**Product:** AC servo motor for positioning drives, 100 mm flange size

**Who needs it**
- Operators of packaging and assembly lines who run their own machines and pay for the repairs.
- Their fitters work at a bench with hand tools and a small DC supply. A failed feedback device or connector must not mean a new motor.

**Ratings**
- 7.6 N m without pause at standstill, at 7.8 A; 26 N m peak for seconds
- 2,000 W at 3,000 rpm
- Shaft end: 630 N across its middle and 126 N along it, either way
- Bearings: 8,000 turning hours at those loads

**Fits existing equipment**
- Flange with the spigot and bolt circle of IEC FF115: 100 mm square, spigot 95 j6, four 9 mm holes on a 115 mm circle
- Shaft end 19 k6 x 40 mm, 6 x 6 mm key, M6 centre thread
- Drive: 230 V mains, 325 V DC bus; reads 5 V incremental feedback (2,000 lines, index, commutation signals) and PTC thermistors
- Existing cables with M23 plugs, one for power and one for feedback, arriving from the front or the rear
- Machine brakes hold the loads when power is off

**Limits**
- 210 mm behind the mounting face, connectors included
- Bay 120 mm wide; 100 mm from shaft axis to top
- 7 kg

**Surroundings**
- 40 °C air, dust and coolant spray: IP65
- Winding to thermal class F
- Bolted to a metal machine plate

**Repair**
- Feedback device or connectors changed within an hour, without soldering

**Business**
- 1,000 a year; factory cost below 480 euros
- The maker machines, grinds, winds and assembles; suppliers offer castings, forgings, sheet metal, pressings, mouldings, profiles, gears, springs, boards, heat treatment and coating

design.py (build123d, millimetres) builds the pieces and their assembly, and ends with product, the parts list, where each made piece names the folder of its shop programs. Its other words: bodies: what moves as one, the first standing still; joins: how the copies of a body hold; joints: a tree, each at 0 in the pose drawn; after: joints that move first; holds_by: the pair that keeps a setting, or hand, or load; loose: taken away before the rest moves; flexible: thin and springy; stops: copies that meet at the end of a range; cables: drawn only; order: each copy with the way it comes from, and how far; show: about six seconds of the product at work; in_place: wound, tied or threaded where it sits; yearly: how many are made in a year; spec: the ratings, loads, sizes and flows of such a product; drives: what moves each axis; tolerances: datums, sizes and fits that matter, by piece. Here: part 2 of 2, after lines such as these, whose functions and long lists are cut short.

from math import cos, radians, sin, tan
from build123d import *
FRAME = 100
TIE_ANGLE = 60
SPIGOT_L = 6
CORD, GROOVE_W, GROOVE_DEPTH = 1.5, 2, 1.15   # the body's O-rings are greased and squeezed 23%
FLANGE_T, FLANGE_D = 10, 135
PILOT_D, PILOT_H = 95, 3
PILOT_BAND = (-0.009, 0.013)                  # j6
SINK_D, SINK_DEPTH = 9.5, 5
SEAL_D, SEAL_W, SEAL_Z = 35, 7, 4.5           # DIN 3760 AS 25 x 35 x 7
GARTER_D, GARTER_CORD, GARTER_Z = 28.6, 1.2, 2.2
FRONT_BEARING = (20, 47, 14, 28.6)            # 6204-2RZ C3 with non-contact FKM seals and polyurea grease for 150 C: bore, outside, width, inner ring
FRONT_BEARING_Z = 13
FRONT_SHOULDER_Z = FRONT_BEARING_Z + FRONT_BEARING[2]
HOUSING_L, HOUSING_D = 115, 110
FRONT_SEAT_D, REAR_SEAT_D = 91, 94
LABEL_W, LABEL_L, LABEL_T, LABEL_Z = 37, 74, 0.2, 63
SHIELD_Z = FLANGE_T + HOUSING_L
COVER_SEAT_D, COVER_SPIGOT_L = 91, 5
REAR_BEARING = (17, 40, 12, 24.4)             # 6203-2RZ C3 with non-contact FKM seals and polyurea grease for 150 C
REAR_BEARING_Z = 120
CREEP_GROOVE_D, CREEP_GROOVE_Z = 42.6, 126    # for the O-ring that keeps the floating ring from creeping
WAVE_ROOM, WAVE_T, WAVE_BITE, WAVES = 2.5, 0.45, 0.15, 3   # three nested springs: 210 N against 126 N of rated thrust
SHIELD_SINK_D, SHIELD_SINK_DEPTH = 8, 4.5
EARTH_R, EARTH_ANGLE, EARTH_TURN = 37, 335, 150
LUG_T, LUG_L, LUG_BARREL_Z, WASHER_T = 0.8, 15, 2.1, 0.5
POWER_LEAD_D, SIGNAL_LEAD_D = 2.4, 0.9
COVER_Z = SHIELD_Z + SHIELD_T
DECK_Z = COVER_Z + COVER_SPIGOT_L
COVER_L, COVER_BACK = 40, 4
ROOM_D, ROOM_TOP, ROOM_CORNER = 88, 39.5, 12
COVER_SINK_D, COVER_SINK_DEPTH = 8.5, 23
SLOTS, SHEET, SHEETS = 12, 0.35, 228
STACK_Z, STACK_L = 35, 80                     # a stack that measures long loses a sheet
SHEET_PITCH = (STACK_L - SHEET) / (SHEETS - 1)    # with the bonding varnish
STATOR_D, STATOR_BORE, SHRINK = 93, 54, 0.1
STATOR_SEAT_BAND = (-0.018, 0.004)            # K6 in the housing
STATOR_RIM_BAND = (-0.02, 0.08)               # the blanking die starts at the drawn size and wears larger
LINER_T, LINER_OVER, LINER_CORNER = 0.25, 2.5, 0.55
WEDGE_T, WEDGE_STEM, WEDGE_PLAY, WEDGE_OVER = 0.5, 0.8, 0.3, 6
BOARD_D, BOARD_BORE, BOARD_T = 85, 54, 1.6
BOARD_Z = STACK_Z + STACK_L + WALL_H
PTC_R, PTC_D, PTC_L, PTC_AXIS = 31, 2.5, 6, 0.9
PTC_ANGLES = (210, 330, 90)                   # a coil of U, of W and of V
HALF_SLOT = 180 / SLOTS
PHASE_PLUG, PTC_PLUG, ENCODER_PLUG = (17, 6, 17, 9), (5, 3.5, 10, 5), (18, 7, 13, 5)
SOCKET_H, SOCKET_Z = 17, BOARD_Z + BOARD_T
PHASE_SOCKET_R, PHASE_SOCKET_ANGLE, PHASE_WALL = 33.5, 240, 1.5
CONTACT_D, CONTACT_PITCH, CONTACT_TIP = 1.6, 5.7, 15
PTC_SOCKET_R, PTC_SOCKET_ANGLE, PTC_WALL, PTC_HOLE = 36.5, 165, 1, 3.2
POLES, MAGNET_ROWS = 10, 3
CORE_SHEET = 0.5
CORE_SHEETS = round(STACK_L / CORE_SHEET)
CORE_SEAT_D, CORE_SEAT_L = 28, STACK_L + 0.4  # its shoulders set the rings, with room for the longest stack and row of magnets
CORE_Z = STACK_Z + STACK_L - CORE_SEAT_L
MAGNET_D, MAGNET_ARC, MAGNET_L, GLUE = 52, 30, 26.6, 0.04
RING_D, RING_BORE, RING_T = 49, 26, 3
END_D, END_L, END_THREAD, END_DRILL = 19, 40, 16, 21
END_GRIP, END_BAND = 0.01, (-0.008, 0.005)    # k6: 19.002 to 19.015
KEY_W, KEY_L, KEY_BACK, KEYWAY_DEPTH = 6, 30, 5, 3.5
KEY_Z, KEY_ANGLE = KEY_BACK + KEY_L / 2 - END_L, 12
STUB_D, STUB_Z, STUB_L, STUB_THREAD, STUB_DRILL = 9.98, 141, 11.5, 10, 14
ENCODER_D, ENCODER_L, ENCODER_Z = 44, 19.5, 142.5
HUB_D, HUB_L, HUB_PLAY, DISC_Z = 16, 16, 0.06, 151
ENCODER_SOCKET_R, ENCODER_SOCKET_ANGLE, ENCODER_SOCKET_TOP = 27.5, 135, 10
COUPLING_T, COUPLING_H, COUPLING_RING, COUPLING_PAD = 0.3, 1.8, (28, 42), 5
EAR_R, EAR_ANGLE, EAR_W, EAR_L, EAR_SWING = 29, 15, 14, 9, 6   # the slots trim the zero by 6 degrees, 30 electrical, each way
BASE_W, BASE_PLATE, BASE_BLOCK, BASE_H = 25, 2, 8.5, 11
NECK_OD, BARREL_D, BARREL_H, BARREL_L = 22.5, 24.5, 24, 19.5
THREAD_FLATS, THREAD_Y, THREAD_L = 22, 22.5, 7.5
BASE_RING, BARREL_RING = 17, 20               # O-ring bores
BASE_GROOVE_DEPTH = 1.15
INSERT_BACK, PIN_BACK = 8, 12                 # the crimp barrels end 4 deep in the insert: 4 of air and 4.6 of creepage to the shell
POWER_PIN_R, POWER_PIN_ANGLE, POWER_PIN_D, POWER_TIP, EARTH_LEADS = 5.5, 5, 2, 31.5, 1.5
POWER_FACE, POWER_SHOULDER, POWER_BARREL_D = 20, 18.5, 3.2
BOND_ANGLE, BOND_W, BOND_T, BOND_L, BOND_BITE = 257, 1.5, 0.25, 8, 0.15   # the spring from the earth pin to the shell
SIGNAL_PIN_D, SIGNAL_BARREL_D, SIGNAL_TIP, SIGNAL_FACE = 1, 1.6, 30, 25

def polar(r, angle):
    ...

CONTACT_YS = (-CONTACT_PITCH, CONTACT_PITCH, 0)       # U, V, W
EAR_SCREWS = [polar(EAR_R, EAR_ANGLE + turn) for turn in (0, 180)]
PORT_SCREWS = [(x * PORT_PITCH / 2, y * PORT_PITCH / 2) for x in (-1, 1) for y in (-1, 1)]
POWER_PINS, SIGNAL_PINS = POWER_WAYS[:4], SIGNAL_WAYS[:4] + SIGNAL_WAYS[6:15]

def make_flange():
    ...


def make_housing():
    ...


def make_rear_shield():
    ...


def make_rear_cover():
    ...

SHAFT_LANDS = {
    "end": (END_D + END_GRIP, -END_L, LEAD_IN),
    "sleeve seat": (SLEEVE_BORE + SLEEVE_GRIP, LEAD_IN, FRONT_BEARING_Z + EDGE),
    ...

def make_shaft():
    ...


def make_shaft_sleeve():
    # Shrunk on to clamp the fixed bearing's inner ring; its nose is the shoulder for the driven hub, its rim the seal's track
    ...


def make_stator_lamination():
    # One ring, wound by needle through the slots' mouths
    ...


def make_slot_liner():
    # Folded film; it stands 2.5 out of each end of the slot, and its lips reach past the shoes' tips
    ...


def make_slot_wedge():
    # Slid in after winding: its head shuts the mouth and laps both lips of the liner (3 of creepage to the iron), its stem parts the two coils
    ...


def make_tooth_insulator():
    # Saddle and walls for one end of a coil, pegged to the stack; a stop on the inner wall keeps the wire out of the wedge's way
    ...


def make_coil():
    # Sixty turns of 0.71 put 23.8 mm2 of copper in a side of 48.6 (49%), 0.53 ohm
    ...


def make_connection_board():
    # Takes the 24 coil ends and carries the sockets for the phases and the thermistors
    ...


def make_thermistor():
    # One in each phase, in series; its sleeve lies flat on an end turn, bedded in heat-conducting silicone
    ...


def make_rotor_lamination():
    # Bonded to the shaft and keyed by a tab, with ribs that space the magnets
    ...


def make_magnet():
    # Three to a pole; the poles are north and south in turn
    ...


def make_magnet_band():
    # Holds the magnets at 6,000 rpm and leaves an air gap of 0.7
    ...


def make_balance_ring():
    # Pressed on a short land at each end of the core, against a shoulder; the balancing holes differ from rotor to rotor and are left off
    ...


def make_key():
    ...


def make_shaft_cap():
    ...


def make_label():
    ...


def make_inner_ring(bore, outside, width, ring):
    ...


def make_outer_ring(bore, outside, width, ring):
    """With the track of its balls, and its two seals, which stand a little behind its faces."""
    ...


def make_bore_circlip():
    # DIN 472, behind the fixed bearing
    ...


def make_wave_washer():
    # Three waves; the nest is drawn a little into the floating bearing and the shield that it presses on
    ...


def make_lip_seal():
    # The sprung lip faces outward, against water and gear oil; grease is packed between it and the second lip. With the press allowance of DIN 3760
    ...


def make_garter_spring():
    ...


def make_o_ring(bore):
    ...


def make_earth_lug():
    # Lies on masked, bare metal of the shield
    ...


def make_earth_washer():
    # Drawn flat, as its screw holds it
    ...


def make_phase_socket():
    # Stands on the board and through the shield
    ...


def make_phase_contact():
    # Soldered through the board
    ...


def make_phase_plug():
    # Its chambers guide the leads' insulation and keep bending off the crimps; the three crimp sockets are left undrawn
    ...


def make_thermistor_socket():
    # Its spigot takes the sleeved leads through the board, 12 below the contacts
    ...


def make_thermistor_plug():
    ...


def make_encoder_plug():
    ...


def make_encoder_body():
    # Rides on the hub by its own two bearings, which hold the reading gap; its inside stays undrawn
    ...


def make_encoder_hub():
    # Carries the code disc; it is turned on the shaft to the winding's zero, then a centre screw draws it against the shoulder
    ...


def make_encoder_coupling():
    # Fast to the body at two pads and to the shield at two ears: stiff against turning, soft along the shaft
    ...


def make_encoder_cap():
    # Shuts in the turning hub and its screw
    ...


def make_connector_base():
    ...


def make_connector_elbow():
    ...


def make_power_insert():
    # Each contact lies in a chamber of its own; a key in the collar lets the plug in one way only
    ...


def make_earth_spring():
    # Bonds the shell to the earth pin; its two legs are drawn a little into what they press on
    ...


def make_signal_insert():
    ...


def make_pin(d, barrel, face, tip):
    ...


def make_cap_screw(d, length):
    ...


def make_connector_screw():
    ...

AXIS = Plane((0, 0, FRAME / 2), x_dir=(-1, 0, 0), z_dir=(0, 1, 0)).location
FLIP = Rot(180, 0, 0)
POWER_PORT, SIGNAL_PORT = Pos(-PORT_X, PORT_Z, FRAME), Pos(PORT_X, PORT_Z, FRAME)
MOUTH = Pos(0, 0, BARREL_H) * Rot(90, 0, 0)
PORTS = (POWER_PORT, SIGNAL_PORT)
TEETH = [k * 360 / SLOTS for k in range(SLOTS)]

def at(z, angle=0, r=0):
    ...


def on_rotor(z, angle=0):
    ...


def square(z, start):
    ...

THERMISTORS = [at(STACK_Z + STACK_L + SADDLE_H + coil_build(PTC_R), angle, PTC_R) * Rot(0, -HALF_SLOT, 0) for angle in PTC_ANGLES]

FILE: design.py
PHASE_SOCKET, PTC_SOCKET = at(SOCKET_Z, PHASE_SOCKET_ANGLE, PHASE_SOCKET_R), at(SOCKET_Z, PTC_SOCKET_ANGLE, PTC_SOCKET_R)
ENCODER_SOCKET = at(ENCODER_Z + ENCODER_SOCKET_TOP, ENCODER_SOCKET_ANGLE, ENCODER_SOCKET_R)
EARTH = AXIS * Pos(*polar(EARTH_R, EARTH_ANGLE), DECK_Z) * Rot(0, 0, EARTH_TURN)


def world(place, point=(0, 0, 0)):
    return [round(v, 3) for v in (place * Pos(*point)).position]


def way(body, place, point, heading):
    """A point of a cable and its heading there, both given in the frame of place."""
    return [body, world(place, point), [round(b - a, 3) for a, b in zip(world(place), world(place, heading))]]


def copies(piece, count, first=1):
    return [f"{piece}-{k}" for k in range(first, first + count)]


def lead(d, colour, start, port, body, rise, pin):
    """A lead that comes from start, rises through a connector at rise and ends on a pin."""
    knee = BARREL_H + pin[1] - rise[1] - INSERT_BACK
    return {"d": d, "finish": colour, "through": [*start, way("frame", port, (*rise, ROOM_TOP - FRAME / 2), (0, 0, 1)), way(body, port, (*rise, knee), (0, 0, 1)),
                                                  *(way(body, port * MOUTH, (*pin, z), (0, 0, 1)) for z in (INSERT_BACK, PIN_BACK))]}


def along(x, y, z, angle, u=0, v=0):
    """A lead that runs level at angle, u to the left of its bundle's middle and v behind it."""
    across = polar(u, angle + 90)
    return way("frame", AXIS, (x + across[0], y + across[1], z + v), (*polar(1, angle), 0))


def circling(r, angle, z, sense=1):
    """A lead that runs round the shaft."""
    return along(*polar(r, angle), z, angle + 90 * sense)


def loop(x, y, z, r, angle, u=0, v=0):
    """Half a turn of slack, rearward from z."""
    ahead, across = polar(r - v, angle), polar(u, angle + 90)
    return [along(x, y, z, angle, u, v), way("frame", AXIS, (x + across[0] + ahead[0], y + across[1] + ahead[1], z + r), (0, 0, 1)), along(x, y, z + 2 * r, angle + 180, -u, -v)]


def from_phase_plug(y):
    """One phase: out of its plug, then round the encoder with the other two; half a twist brings them into the order of the pins."""
    twist = [polar(y / 2, 180 * k / (len(PHASE_RUN) - 1)) for k in range(len(PHASE_RUN))]
    return [*(way("frame", PHASE_SOCKET, (0, y, z), (0, 0, 1)) for z in (CONTACT_TIP, SOCKET_H + PHASE_PLUG[2] - PHASE_PLUG[3])),
            *(circling(PHASE_SOCKET_R + out, angle, PHASE_RUN_Z - ahead) for angle, (ahead, out) in zip(PHASE_RUN, twist))]


def from_lug():
    """The earth lead takes the longest loop, so that it is the last to come taut."""
    r, angle, z, bend = EARTH_LOOP
    return [way("frame", EARTH, (0, LUG_L - 2, LUG_BARREL_Z), (0, 1, 0)), *loop(*polar(r, angle), z, bend, angle - 90), circling(r, 0, z + 2 * bend - 2)]


def from_encoder_plug(u, v):
    """One core of the encoder's lead: out of the plug's side, and round its loop."""
    return [way("frame", ENCODER_SOCKET, (-u, ENCODER_PLUG[0] / 2, CORE_OUT + v), (0, 1, 0)), *loop(*CORE_LOOP, 270, u, v), along(*CORE_RETURN, -u, -v)]


def from_thermistor_plug(u):
    """One thermistor lead: out of its plug, round its loop and back along the cover's wall."""
    return [way("frame", PTC_SOCKET, (-u, 0, SOCKET_H + PTC_PLUG[2] - PTC_PLUG[3]), (0, 0, 1)), along(*PTC_OUT, u), *loop(*PTC_LOOP, 270, u), along(*PTC_RETURN, -u)]


def thermistor_chain():
    """The four leads under the board, from the socket through the three beads and back."""
    ends = lambda side: [way("frame", place, (0, side * PTC_L / 2, PTC_AXIS), (0, 1, 0)) for place in THERMISTORS]
    socket = lambda side: [way("frame", PTC_SOCKET, (0, side / 2, z), (0, 0, -side)) for z in (SOCKET_H - PTC_PLUG[3], -BOARD_T)[::side]]
    ring = lambda a, b: [circling(PTC_R, angle, CHAIN_Z) for angle in range(a + 30, a + (b - a) % 360, 30)]
    bend = BOARD_Z - CHAIN_Z
    dip = lambda side: [way("frame", PTC_SOCKET, (-bend, side / 2, CHAIN_Z - SOCKET_Z), (-side, 0, 0)), circling(PTC_R, PTC_SOCKET_ANGLE + 6 * side, CHAIN_Z)][::side]
    first, second, third = PTC_ANGLES
    return [[*socket(1), *dip(1), ends(-1)[0]], [ends(1)[0], *ring(first, second), ends(-1)[1]], [ends(1)[1], *ring(second, third), ends(-1)[2]],
            [ends(1)[2], *ring(third, PTC_SOCKET_ANGLE - 30), *dip(-1), *socket(-1)]]


FRONT, REAR, UP = [0, -1, 0], [0, 1, 0], [0, 0, 1]
KEY_WAY = [round(sin(radians(KEY_ANGLE)), 4), 0, round(cos(radians(KEY_ANGLE)), 4)]
STATOR_SHEETS, ROTOR_SHEETS = copies("Stator lamination", SHEETS), copies("Rotor lamination", CORE_SHEETS)
MAGNETS = copies("Magnet", POLES * MAGNET_ROWS)
POWER_CONTACTS, SIGNAL_CONTACTS = ["Earth pin-1", *copies("Power pin", 3)], copies("Signal pin", len(SIGNAL_PINS))
PHASE_CONTACTS = copies("Phase contact", 3)
ENCODER = "hollow-shaft optical encoder 44 mm with own bearings and spring stator coupling (0.5 axial, 0.1 radial), 2000 lines with index and UVW tracks, RS-422, 5 V 0.2 A, to 120 C"
SHAFT_SEAL = "radial shaft seal DIN 3760 AS 25x35x7 FKM with stainless spring, greased"
POWER_INSERT = "M23 power insert, 5 ways and leading earth with shell contact, 630 V 28 A"
HEADER = "keyed board header, 3 ways, 5.7 mm pitch, 600 V 30 A"
RECEPTACLE = "M23 x 1 angled rotatable flange receptacle with friction swivel, IP67"
SWING_IN, SWING_OUT = 47, 227      # each elbow turns until it meets its neighbour, which points outward

# Where the leads run, with slack for holding the wired cover 75 off the shield while the plugs go in
PHASE_RUN, PHASE_RUN_Z, CHAIN_Z, CORE_OUT = (266, 290, 315, 338, 0), 163.5, 122.2, 4.5     # the phases' way is given by its angles
EARTH_LOOP = (39.5, 303, 142.1, 9.5)                                    # radius, angle, z, bend
CORE_LOOP, PTC_LOOP = (-33, -7, 154, 6.5), (-39, -12, 153, 5)           # x, y, z, bend
CORE_RETURN, PTC_OUT, PTC_RETURN = (-29, 12, 167, 65), (-37, 5, 153, 255), (-33, 22, 154, 55)   # x, y, z, heading
POWER_RISES = [(-0.3, -0.6), (4, 0), (1.2, 3.5), (-4, 1.5)]
PHASE_WAYS = (1, 2, 3)                                                  # U, V, W
CORES = [(u - 1, v - 1.5) for u in range(3) for v in range(4)][:len(SIGNAL_PINS) - 2]
ACROSS = sorted(SIGNAL_PINS[:-2], reverse=True)
ENCODER_PINS = [pin for k in range(0, len(ACROSS), 4) for pin in sorted(ACROSS[k:k + 4], key=lambda p: -p[1])]

product = {
    "name": "AC servo motor, 100 mm frame, 7.6 N m",
    "yearly": 1000,
    "pieces": {
        "Housing": {"folder": "housing", "material": "aluminium 6063-T6", "finish": "#1d1d20 paint"},
        "Flange": {"folder": "flange", "material": "aluminium 6061-T6", "finish": "aluminium"},
        "Rear shield": {"folder": "rear_shield", "material": "aluminium 6061-T6", "finish": "#1d1d20 paint"},
        "Rear cover": {"folder": "rear_cover", "material": "aluminium 6061-T6", "finish": "#1d1d20 paint"},
        "Label": {"folder": "label", "material": "PET", "finish": "#d4d4da plastic"},
        "Stator lamination": {"folder": "stator_lamination", "material": "electrical steel M270-35A", "finish": "steel"},
        "Slot liner": {"folder": "slot_liner", "material": "PPSU", "finish": "#e8dcc0 plastic", "flexible": True},
        "Slot wedge": {"folder": "slot_wedge", "material": "PPSU", "finish": "#c98f3a plastic"},
        "Tooth insulator": {"folder": "tooth_insulator", "material": "PPS-GF40", "finish": "#e3d7a8 plastic"},
        "Connection board": {"folder": "connection_board", "material": "FR4", "finish": "green plastic"},
        "Shaft": {"folder": "shaft", "material": "steel C45", "finish": "steel"},
        "Shaft sleeve": {"folder": "shaft_sleeve", "material": "steel C45", "finish": "steel"},
        "Shaft cap": {"folder": "shaft_cap", "material": "LDPE", "finish": "#f2bb33 plastic", "flexible": True},
        "Balance ring": {"folder": "balance_ring", "material": "aluminium 7075-T6", "finish": "aluminium"},
        "Rotor lamination": {"folder": "rotor_lamination", "material": "electrical steel M400-50A", "finish": "steel"},
        "Coil": {"bought": "enamelled copper winding wire 0.71 mm, grade 2, class H, 60 turns wound on the tooth", "material": "copper", "finish": "copper", "grams": 43},
        "Thermistor": {"bought": "one bead of a triple PTC thermistor 150 C, DIN 44082, with reinforced insulation", "material": "silicone", "finish": "blue plastic", "grams": 0.05},
        "Key": {"bought": "parallel key DIN 6885 A 6x6x30", "material": "steel C45", "finish": "steel", "grams": 8},
        "Magnet": {"bought": "NdFeB arc magnet N38SH, R26 x R23 x 30 deg x 26.6, nickel plated", "material": "NdFeB", "finish": "nickel", "grams": 7.6},
        "Magnet band": {"bought": "resin-impregnated glass banding tape 0.3 mm, class H", "material": "glass fibre", "finish": "#b8a560 plastic", "grams": 7},
        "Front bearing inner ring": {"bought": "BEARING 6204"},
        "Front bearing outer ring": {"bought": "BEARING 6204"},
        "Rear bearing inner ring": {"bought": "BEARING 6203"},
        "Rear bearing outer ring": {"bought": "BEARING 6203"},
        "Bore circlip": {"bought": "internal circlip DIN 472 47x1.75", "material": "spring steel", "finish": "blackened steel", "grams": 7, "flexible": True},
        "Wave washer": {"bought": "bearing preload wave spring 33x39x0.45, free height 3.5, 70 N at 1.6", "material": "spring steel", "finish": "blackened steel", "grams": 1.2, "flexible": True},
        "Lip seal": {"bought": SHAFT_SEAL, "material": "rubber FKM", "finish": "black rubber", "grams": 5},
        "Garter spring": {"bought": SHAFT_SEAL, "material": "stainless spring steel 301", "finish": "stainless steel", "grams": 0.4},
        "Flange O-ring": {"bought": "ORING 88x1.5", "material": "rubber FKM"},
        "Shield O-ring": {"bought": "ORING 91x1.5", "material": "rubber FKM"},
        "Cover O-ring": {"bought": "ORING 88x1.5", "material": "rubber FKM"},
        "Bearing O-ring": {"bought": "ORING 40x1.5", "material": "rubber FKM"},
        "Base O-ring": {"bought": "ORING 17x1.5", "material": "rubber FKM"},
        "Barrel O-ring": {"bought": "ORING 20x1.5", "material": "rubber FKM"},
        "Body screw": {"bought": "ISO4762 M4x16", "finish": "zinc steel"},
        "Cover screw": {"bought": "ISO4762 M4x25", "finish": "blackened steel"},
        "Encoder screw": {"bought": "ISO4762 M4x12"},
        "Coupling screw": {"bought": "ISO4762 M3x6"},
        "Earth screw": {"bought": "ISO4762 M4x8", "finish": "zinc steel"},
        "Earth washer": {"bought": "DIN137 M4", "finish": "zinc steel"},
        "Connector screw": {"bought": "ISO7045 M2.5x6", "finish": "zinc steel"},
        "Earth lug": {"bought": "crimp ring terminal M4, 1.5 mm2, tinned", "material": "copper", "finish": "tin", "grams": 1},
        "Encoder body": {"bought": ENCODER, "material": "PPS-GF40", "finish": "dark grey plastic", "grams": 55},
        "Encoder hub": {"bought": ENCODER, "material": "stainless steel 303", "finish": "stainless steel", "grams": 18},
        "Encoder coupling": {"bought": ENCODER, "material": "stainless spring steel 301", "finish": "stainless steel", "grams": 2.5, "flexible": True},
        "Encoder cap": {"bought": "closing plug for a 17 mm bore", "material": "rubber FKM", "finish": "black rubber", "grams": 1.2},
        "Phase socket": {"bought": HEADER, "material": "PA6-GF30 V0", "finish": "black plastic", "grams": 3},
        "Phase contact": {"bought": HEADER, "material": "brass C260", "finish": "tin", "grams": 0.3},
        "Phase plug": {"bought": "keyed crimp plug with latch, 3 ways, 5.7 mm pitch, 600 V 30 A", "material": "PA6-GF30 V0", "finish": "black plastic", "grams": 3},
        "Thermistor socket": {"bought": "keyed panel socket, 2 ways, 2 mm pitch", "material": "PBT-GF30 V0", "finish": "white plastic", "grams": 0.8},
        "Thermistor plug": {"bought": "keyed crimp plug with latch, 2 ways, 2 mm pitch", "material": "PBT-GF30 V0", "finish": "white plastic", "grams": 0.3},
        "Encoder plug": {"bought": "keyed crimp plug, 14 ways, 1.25 mm pitch", "material": "PBT-GF30", "finish": "white plastic", "grams": 2},
        "Connector base": {"bought": RECEPTACLE, "material": "zinc", "finish": "zinc steel", "grams": 17},
        "Connector elbow": {"bought": RECEPTACLE, "material": "zinc", "finish": "zinc steel", "grams": 67},
        "Power insert": {"bought": POWER_INSERT, "material": "PA6-GF30 V0", "finish": "#7c1416 plastic", "grams": 5},
        "Earth spring": {"bought": POWER_INSERT, "material": "phosphor bronze", "finish": "tin", "grams": 0.07, "flexible": True},
        "Signal insert": {"bought": "M23 signal insert, 17 ways, 125 V 3.6 A", "material": "PBT-GF30 V0", "finish": "#dcdcd6 plastic", "grams": 5},
        "Power pin": {"bought": "M23 crimp contact pin 2 mm, gold plated, 28 A", "material": "brass C360", "finish": "gold", "grams": 0.9},
        "Earth pin": {"bought": "M23 crimp contact pin 2 mm, leading, for earth, gold plated, 28 A", "material": "brass C360", "finish": "gold", "grams": 0.9},
        "Signal pin": {"bought": "M23 crimp contact pin 1 mm, gold plated", "material": "brass C360", "finish": "gold", "grams": 0.3},
    },
    "bodies": {
        "frame": ["Housing-1"],
        "rotor": ["Shaft-1", "Key-1", *copies("Balance ring", 2), *ROTOR_SHEETS, *MAGNETS, "Magnet band-1", "Front bearing inner ring-1", "Rear bearing inner ring-1",
                  "Shaft sleeve-1", "Encoder hub-1", "Encoder screw-1"],
        "cap": ["Shaft cap-1"],
        "power elbow": ["Connector elbow-1", "Barrel O-ring-1", "Power insert-1", "Earth spring-1", *POWER_CONTACTS],
        "feedback elbow": ["Connector elbow-2", "Barrel O-ring-2", "Signal insert-1", *SIGNAL_CONTACTS],
    },
    "joins": [
        # both stacks are baked together from sheet with bonding varnish
        *[[a, b, "glue"] for sheets in (STATOR_SHEETS, ROTOR_SHEETS) for a, b in zip(sheets, sheets[1:])],
        # the stator goes into the housing, heated to 150 C, wetted with retaining compound for 175 C
        *[[sheet, "Housing-1", "press"] for sheet in STATOR_SHEETS],
        # retaining compound fills the gap round the shaft and beside the tabs, so that the core has no lash
        *[[sheet, "Shaft-1", "glue"] for sheet in ROTOR_SHEETS],
        *[[liner, STATOR_SHEETS[0], "glue"] for liner in copies("Slot liner", SLOTS)],
        *[[wedge, liner, "glue"] for wedge, liner in zip(copies("Slot wedge", SLOTS), copies("Slot liner", SLOTS))],
        *[[insulator, STATOR_SHEETS[0], "glue"] for insulator in copies("Tooth insulator", SLOTS)],
        *[[insulator, STATOR_SHEETS[-1], "glue"] for insulator in copies("Tooth insulator", SLOTS, SLOTS + 1)],
        *[[f"Coil-{k % SLOTS + 1}", f"Tooth insulator-{k + 1}", "tie"] for k in range(2 * SLOTS)],
        *[[part, "Connection board-1", "solder"] for part in (*copies("Coil", SLOTS), *PHASE_CONTACTS)],
        # silicone adhesive
        *[[bead, f"Coil-{TEETH.index(angle) + 1}", "glue"] for bead, angle in zip(copies("Thermistor", 3), PTC_ANGLES)],
        ["Thermistor socket-1", "Connection board-1", "glue"],
        # each magnet is bedded in epoxy on all the sheets under it; only the joints from end to end are listed
        *[[a, b, "glue"] for a, b in zip(["Balance ring-1"] * POLES + MAGNETS, MAGNETS)],
        *[["Magnet band-1", magnet, "glue"] for magnet in MAGNETS],
        *[[part, "Shaft-1", "press"] for part in ("Key-1", "Shaft sleeve-1", "Balance ring-1", "Balance ring-2", "Front bearing inner ring-1", "Rear bearing inner ring-1")],
        # the fixed bearing is set in retaining compound; the preload keeps it on its shoulder under rated thrust, and the circlip backs it up against a blow
        ["Front bearing outer ring-1", "Flange-1", "press"],
        ["Bore circlip-1", "Flange-1", "snap"],
        ["Lip seal-1", "Flange-1", "press"],
        ["Encoder cap-1", "Encoder body-1", "press"],
        ["Encoder plug-1", "Encoder body-1", "snap"],
        ["Phase plug-1", "Phase socket-1", "snap"],
        ["Thermistor plug-1", "Thermistor socket-1", "snap"],
        # inserts and contacts latch into their seats
        ["Power insert-1", "Connector elbow-1", "press"],
        ["Signal insert-1", "Connector elbow-2", "press"],
        *[[pin, "Power insert-1", "press"] for pin in POWER_CONTACTS],
        *[[pin, "Signal insert-1", "press"] for pin in SIGNAL_CONTACTS],
        ["Label-1", "Housing-1", "glue"],
    ],
    "joints": [
        {"name": "shaft", "type": "hinge", "on": "frame", "moves": "rotor", "at": world(AXIS), "axis": FRONT},
        {"name": "cap", "type": "slide", "on": "rotor", "moves": "cap", "at": world(AXIS), "axis": FRONT, "range": [0, 60], "loose": True},
        {"name": "power swivel", "type": "hinge", "on": "frame", "moves": "power elbow", "at": world(POWER_PORT), "axis": [0, 0, -1], "range": [-SWING_IN, SWING_OUT],
         "after": {"feedback swivel": 90}, "holds_by": ["Connector base-1", "Connector elbow-1"]},
        {"name": "feedback swivel", "type": "hinge", "on": "frame", "moves": "feedback elbow", "at": world(SIGNAL_PORT), "axis": UP, "range": [-SWING_IN, SWING_OUT],
         "after": {"power swivel": 90}, "holds_by": ["Connector base-2", "Connector elbow-2"]},
    ],
    "stops": [{"joint": joint, "at": end, "between": ["Connector elbow-1", "Connector elbow-2"]} for joint in ("power swivel", "feedback swivel") for end in (-SWING_IN, SWING_OUT)],
    # 7.6 N m without pause at standstill, about 6.4 at 3,000 rpm; 6,000 rpm needs a weakened field or a 560 V bus
    "drives": [{"joint": "shaft", "by": ["Coil-1", "Magnet-1"], "rated": 7.6, "peak": 26, "speed": 18000, "brake": False}],
    # Motor rail: outside drive, 325 V DC bus, three phases of 7.8 A rms (28 A for seconds), by the power receptacle, three 1.5 mm2 silicone leads and a 30 A plug to the board's socket.
    # Earth: the power receptacle's leading middle pin, by a spring to the shell and by a 1.5 mm2 lead to its own screw on the rear shield; bare joint faces and the body screws carry it on.
    # Encoder rail: 5 V 0.2 A from the drive, by the feedback receptacle and eleven cores (5 V, 0 V, A, B, Z in pairs, U, V, W) to the encoder's plug.
    # Thermistors: three in series, by their own plug to two feedback pins, for the drive's over-temperature input. There is no brake; fuses, current limit and stop circuit are in the drive.
    "cables": [
        *[lead(POWER_LEAD_D, colour, from_phase_plug(y), POWER_PORT, "power elbow", POWER_RISES[k], POWER_PINS[k])
          for colour, y, k in zip(("black rubber", "red rubber", "blue rubber"), CONTACT_YS, PHASE_WAYS)],
        lead(POWER_LEAD_D, "#9ab52a rubber", from_lug(), POWER_PORT, "power elbow", POWER_RISES[0], POWER_PINS[0]),
        *[lead(SIGNAL_LEAD_D, "grey rubber", from_encoder_plug(u, v), SIGNAL_PORT, "feedback elbow", (-u, 2 - v), pin) for (u, v), pin in zip(CORES, ENCODER_PINS)],
        *[lead(SIGNAL_LEAD_D, "white rubber", from_thermistor_plug(-side / 2), SIGNAL_PORT, "feedback elbow", (-1.5 + side, -2), pin)
          for side, pin in zip((1, -1), SIGNAL_PINS[-2:])],
        *[{"d": SIGNAL_LEAD_D, "finish": "white rubber", "through": points} for points in thermistor_chain()],
    ],
    # Every screw but the earth screw goes in with medium threadlocker, and every O-ring with grease
    "order": [
        {"put": ["Housing-1"]},
        {"group": "stator", "steps": [
            {"put": STATOR_SHEETS[:1]},
            *[{"put": [sheet], "from": REAR, "travel": 5} for sheet in STATOR_SHEETS[1:]],
            {"put": copies("Slot liner", SLOTS), "from": REAR, "travel": 86},
            {"put": copies("Tooth insulator", SLOTS), "from": FRONT, "travel": 10},
            {"put": copies("Tooth insulator", SLOTS, SLOTS + 1), "from": REAR, "travel": 10},
            {"put": copies("Coil", SLOTS), "in_place": "wound"},
            {"put": copies("Slot wedge", SLOTS), "from": REAR, "travel": 102},
            {"put": copies("Thermistor", 3), "from": REAR, "travel": 10},
            {"group": "board", "steps": [
                {"put": ["Connection board-1"]},
                {"put": ["Phase socket-1", *PHASE_CONTACTS], "from": REAR, "travel": 5},
                {"put": ["Thermistor socket-1"], "from": REAR, "travel": 5}]},
            {"put": ["@board"], "from": REAR, "travel": 10}]},
        # the wound stator is dipped and baked with its sockets capped; a fixture keyed to its notch and to a flat of the housing clocks it as it goes in
        {"put": ["@stator"], "from": REAR, "travel": 105},
        {"group": "rotor", "steps": [
            {"put": ["Shaft-1"]},
            {"put": ["Balance ring-1"], "from": FRONT, "travel": 78},
            {"group": "core", "steps": [{"put": ROTOR_SHEETS[:1]}, *[{"put": [sheet], "from": REAR, "travel": 5} for sheet in ROTOR_SHEETS[1:]]]},
            {"put": ["@core"], "from": REAR, "travel": 122},
            {"put": ["Balance ring-2"], "from": REAR, "travel": 42},
            *[{"put": MAGNETS[k::POLES][row:row + 1], "from": way("rotor", on_rotor(0, k * 360 / POLES), (0, 0, 0), (1, 0, 0))[2], "travel": 10}
              for row in range(MAGNET_ROWS) for k in range(POLES)],
            {"put": ["Magnet band-1"], "in_place": "wound"},
            {"group": "flange", "steps": [
                {"put": ["Flange-1"]},
                {"put": ["Front bearing inner ring-1", "Front bearing outer ring-1"], "from": REAR, "travel": 22},
                {"put": ["Bore circlip-1"], "from": REAR, "travel": 8},
                {"put": ["Flange O-ring-1"], "from": REAR, "travel": 22}]},
            {"put": ["@flange"], "from": FRONT, "travel": 75},
            {"put": ["Shaft sleeve-1"], "from": FRONT, "travel": 56},
            {"put": ["Rear bearing inner ring-1", "Rear bearing outer ring-1"], "from": REAR, "travel": 36}]},
        {"put": ["@rotor"], "from": FRONT, "travel": 148},
        {"put": copies("Body screw", 4), "from": FRONT, "travel": 28},
        {"group": "shield", "steps": [
            {"put": ["Rear shield-1"]},
            {"put": ["Shield O-ring-1"], "from": FRONT, "travel": 8},
            {"put": ["Cover O-ring-1"], "from": REAR, "travel": 8},
            *[{"put": [washer], "from": FRONT, "travel": 18} for washer in reversed(copies("Wave washer", WAVES))],
            {"put": ["Bearing O-ring-1"], "from": FRONT, "travel": 10}]},
        {"put": ["@shield"], "from": REAR, "travel": 38},
        {"put": copies("Body screw", 4, 5), "from": REAR, "travel": 28},
        # with the rotor held by direct current, the hub is turned on the shaft until the encoder reads zero and then screwed fast; the coupling's slots take the rest
        {"put": ["Encoder body-1", "Encoder hub-1", "Encoder coupling-1"], "from": REAR, "travel": 18},
        {"put": ["Encoder screw-1"], "from": REAR, "travel": 18},
        {"put": copies("Coupling screw", 2), "from": REAR, "travel": 30},
        {"put": ["Encoder cap-1"], "from": REAR, "travel": 6},
        # the cover is wired on the bench: the leads are crimped to the pins, passed through the elbows and ports, and latched into their plugs
        {"group": "cover", "steps": [
            {"put": ["Rear cover-1"]},
            # each elbow is turned aside to reach the two screws under its barrel
            *[step for k, name, insert, pins in ((1, "power", ["Power insert-1", "Earth spring-1"], POWER_CONTACTS), (2, "feedback", ["Signal insert-1"], SIGNAL_CONTACTS)) for step in (
                {"group": f"{name} connector", "steps": [
                    {"put": [f"Connector base-{k}", f"Connector elbow-{k}"]},
                    {"group": f"{name} insert", "steps": [{"put": insert}, {"put": pins, "from": REAR, "travel": 28}]},
                    {"put": [f"@{name} insert"], "from": FRONT, "travel": 28},
                    {"put": [f"Barrel O-ring-{k}"], "from": FRONT, "travel": 16},
                    {"put": [f"Base O-ring-{k}"], "from": [0, 0, -1], "travel": 5}]},
                {"put": [f"@{name} connector"], "from": UP, "travel": 40},
                *({"put": [screw], "path": [[0, 0, 6.3], [x / 2, y / 2, 0]]} for screw, (x, y) in zip(copies("Connector screw", 4, 4 * k - 3), PORT_SCREWS)))]]},
        # it is held up and aside on its leads while the earth lug and the three plugs go on
        {"put": ["Earth lug-1"], "from": REAR, "travel": 25},
        {"put": ["Earth washer-1"], "from": REAR, "travel": 25},
        {"put": ["Earth screw-1"], "from": REAR, "travel": 30},
        {"put": ["Phase plug-1", "Thermistor plug-1", "Encoder plug-1"], "from": REAR, "travel": 30},
        {"put": ["@cover"], "from": REAR, "travel": 32},
        {"put": copies("Cover screw", 4), "from": REAR, "travel": 52},
        # the seal goes on over a thimble, so that its lip isn't turned back
        {"put": ["Lip seal-1", "Garter spring-1"], "from": FRONT, "travel": 55},
        {"put": ["Key-1"], "from": KEY_WAY, "travel": 10},
        {"put": ["Label-1"], "from": UP, "travel": 10},
        {"put": ["Shaft cap-1"], "from": FRONT, "travel": 44},
    ],
    "tolerances": {
        "Flange": {"features": [{"at": [PILOT_D / 2, 0, -PILOT_H / 2], "size": PILOT_BAND}]},
        "Housing": {"features": [{"at": [STATOR_D / 2, 0, HOUSING_L / 2], "size": STATOR_SEAT_BAND}]},
        "Stator lamination": {"features": [{"at": [(STATOR_D + SHRINK) / 2, 0, SHEET / 2], "size": STATOR_RIM_BAND}]},
        "Shaft": {"features": [{"at": [(END_D + END_GRIP) / 2, 0, KEY_Z], "size": END_BAND},
                               *({"at": [d / 2, 0, (z0 + z1) / 2], "size": "h7"} for d, z0, z1 in (SHAFT_LANDS["front ring seat"], SHAFT_LANDS["rear ring seat"]))]},
        "Balance ring": {"features": [{"at": [RING_BORE / 2, 0, RING_T / 2], "size": "H7"}]},
    },
    "show": [
        {"move": {"cap": 60}, "seconds": 0.8},
        {"move": {"power swivel": 90, "feedback swivel": 90}, "seconds": 0.9},
        {"move": {"shaft": 90}, "seconds": 0.6},
        {"move": {"shaft": -180}, "seconds": 0.9},
        {"move": {"shaft": 1080}, "seconds": 2.4},
        {"move": {"power swivel": 0, "feedback swivel": 0}, "seconds": 0.7},
    ],
    "spec": {
        "size": [FRAME, 216, 136],
        "grams": 5900,
        "ip": 65,
        "volts": 230,
        "watts": 2000,
        "mates": [["Flange-1", "PCD 115"], ["Shaft-1", "M6"]],
        "loads": [{"on": "Shaft-1", "newtons": 630, "way": [0, 0, -1], "at": world(AXIS, (0, 0, -END_L / 2))},
                  {"on": "Shaft-1", "newtons": 126, "way": REAR, "at": world(AXIS, (0, 0, -END_L))},
                  {"joint": "shaft", "newton_metres": 26}],
    },
}

if __name__ == "__main__":
    stator_lamination, rotor_lamination, insulator, liner = make_stator_lamination(), make_rotor_lamination(), make_tooth_insulator(), make_slot_liner()
    wedge, coil, thermistor, contact = make_slot_wedge(), make_coil(), make_thermistor(), make_phase_contact()
    magnet, ring, wave_washer = make_magnet(), make_balance_ring(), make_wave_washer()
    base, elbow, connector_screw = make_connector_base(), make_connector_elbow(), make_connector_screw()
    power_pin, earth_pin = (make_pin(POWER_PIN_D, POWER_BARREL_D, POWER_SHOULDER, tip) for tip in (POWER_TIP, POWER_TIP + EARTH_LEADS))
    signal_pin = make_pin(SIGNAL_PIN_D, SIGNAL_BARREL_D, SIGNAL_FACE, SIGNAL_TIP)
    body_screw, cover_screw, coupling_screw = make_cap_screw(4, 16), make_cap_screw(4, 25), make_cap_screw(3, 6)
    base_o_ring, barrel_o_ring = make_o_ring(BASE_RING), make_o_ring(BARREL_RING)
    assembly = Compound(children=[
        at(FLANGE_T) * make_housing(),  # Housing-1
        at(0) * make_flange(),  # Flange-1
        at(SHIELD_Z) * make_rear_shield(),  # Rear shield-1
        at(COVER_Z) * make_rear_cover(),  # Rear cover-1
        Pos(0, LABEL_Z, FRAME) * make_label(),  # Label-1
        *[at(STACK_Z + k * SHEET_PITCH) * stator_lamination for k in range(SHEETS)],  # Stator lamination
        *[at(STACK_Z - LINER_OVER, a + HALF_SLOT) * liner for a in TEETH],  # Slot liner
        *[at(STACK_Z - WEDGE_OVER, a + HALF_SLOT) * wedge for a in TEETH],  # Slot wedge
        *[at(STACK_Z, a) * FLIP * insulator for a in TEETH],  # Tooth insulator
        *[at(STACK_Z + STACK_L, a) * insulator for a in TEETH],  # Tooth insulator
        *[at(STACK_Z + STACK_L / 2, a) * coil for a in TEETH],  # Coil
        at(BOARD_Z) * make_connection_board(),  # Connection board-1
        *[place * thermistor for place in THERMISTORS],  # Thermistor
        PHASE_SOCKET * make_phase_socket(),  # Phase socket-1
        *[PHASE_SOCKET * Pos(0, y, 0) * contact for y in CONTACT_YS],  # Phase contact
        PHASE_SOCKET * Pos(0, 0, SOCKET_H) * make_phase_plug(),  # Phase plug-1
        PTC_SOCKET * make_thermistor_socket(),  # Thermistor socket-1
        PTC_SOCKET * Pos(0, 0, SOCKET_H) * make_thermistor_plug(),  # Thermistor plug-1
        on_rotor(0) * make_shaft(),  # Shaft-1
        on_rotor(0) * make_shaft_sleeve(),  # Shaft sleeve-1
        on_rotor(KEY_Z) * Pos(0, END_D / 2 - KEYWAY_DEPTH, 0) * make_key(),  # Key-1
        on_rotor(0) * make_shaft_cap(),  # Shaft cap-1
        *[on_rotor(z) * ring for z in (CORE_Z - RING_T, CORE_Z + CORE_SEAT_L)],  # Balance ring
        *[on_rotor(CORE_Z + k * CORE_SHEET) * rotor_lamination for k in range(CORE_SHEETS)],  # Rotor lamination
        *[on_rotor(CORE_Z + GLUE + row * (MAGNET_L + GLUE), k * 360 / POLES) * magnet for row in range(MAGNET_ROWS) for k in range(POLES)],  # Magnet
        on_rotor(CORE_Z) * make_magnet_band(),  # Magnet band-1
        at(FRONT_BEARING_Z) * make_inner_ring(*FRONT_BEARING),  # Front bearing inner ring-1
        at(FRONT_BEARING_Z) * make_outer_ring(*FRONT_BEARING),  # Front bearing outer ring-1
        at(REAR_BEARING_Z) * make_inner_ring(*REAR_BEARING),  # Rear bearing inner ring-1
        at(REAR_BEARING_Z) * make_outer_ring(*REAR_BEARING),  # Rear bearing outer ring-1
        at(FRONT_SHOULDER_Z) * make_bore_circlip(),  # Bore circlip-1
        *[at(REAR_BEARING_Z + REAR_BEARING[2] + k * WAVE_T) * wave_washer for k in range(WAVES)],  # Wave washer
        at(SEAL_Z) * make_lip_seal(),  # Lip seal-1

        at(SEAL_Z + GARTER_Z) * make_garter_spring(),  # Garter spring-1
        at(FLANGE_T + SPIGOT_L / 2) * make_o_ring(FRONT_SEAT_D - 2 * CORD),  # Flange O-ring-1
        at(SHIELD_Z - SPIGOT_L / 2) * make_o_ring(REAR_SEAT_D - 2 * CORD),  # Shield O-ring-1
        at(COVER_Z + COVER_SPIGOT_L / 2) * make_o_ring(COVER_SEAT_D - 2 * CORD),  # Cover O-ring-1
        at(CREEP_GROOVE_Z) * make_o_ring(REAR_BEARING[1]),  # Bearing O-ring-1
        *[place * FLIP * body_screw for place in square(SINK_DEPTH, TIE_ANGLE)],  # Body screw
        *[place * body_screw for place in square(COVER_Z - SHIELD_SINK_DEPTH, TIE_ANGLE)],  # Body screw
        *[place * cover_screw for place in square(COVER_Z + COVER_L - COVER_SINK_DEPTH, 45)],  # Cover screw
        at(ENCODER_Z) * make_encoder_body(),  # Encoder body-1
        on_rotor(STUB_Z) * make_encoder_hub(),  # Encoder hub-1
        on_rotor(STUB_Z + HUB_L) * make_cap_screw(4, 12),  # Encoder screw-1
        at(DECK_Z, EAR_ANGLE) * make_encoder_coupling(),  # Encoder coupling-1
        *[at(DECK_Z + COUPLING_T) * Pos(x, y, 0) * coupling_screw for x, y in EAR_SCREWS],  # Coupling screw
        at(ENCODER_Z + ENCODER_L) * make_encoder_cap(),  # Encoder cap-1
        ENCODER_SOCKET * make_encoder_plug(),  # Encoder plug-1
        EARTH * make_earth_lug(),  # Earth lug-1
        EARTH * Pos(0, 0, LUG_T) * make_earth_washer(),  # Earth washer-1
        EARTH * Pos(0, 0, LUG_T + WASHER_T) * make_cap_screw(4, 8),  # Earth screw-1
        *[port * base for port in PORTS],  # Connector base
        *[port * elbow for port in PORTS],  # Connector elbow
        *[port * Pos(0, 0, BASE_GROOVE_DEPTH / 2) * base_o_ring for port in PORTS],  # Base O-ring
        *[port * MOUTH * Pos(0, 0, THREAD_Y - CORD / 2) * barrel_o_ring for port in PORTS],  # Barrel O-ring
        *[port * Pos(x, y, BASE_PLATE) * connector_screw for port in PORTS for x, y in PORT_SCREWS],  # Connector screw
        POWER_PORT * MOUTH * make_power_insert(),  # Power insert-1
        POWER_PORT * MOUTH * Pos(0, 0, INSERT_BACK) * Rot(0, 0, BOND_ANGLE) * make_earth_spring(),  # Earth spring-1
        SIGNAL_PORT * MOUTH * make_signal_insert(),  # Signal insert-1
        POWER_PORT * MOUTH * earth_pin,  # Earth pin-1
        *[POWER_PORT * MOUTH * Pos(x, y, 0) * power_pin for x, y in POWER_PINS[1:]],  # Power pin
        *[SIGNAL_PORT * MOUTH * Pos(x, y, 0) * signal_pin for x, y in SIGNAL_PINS],  # Signal pin
    ])
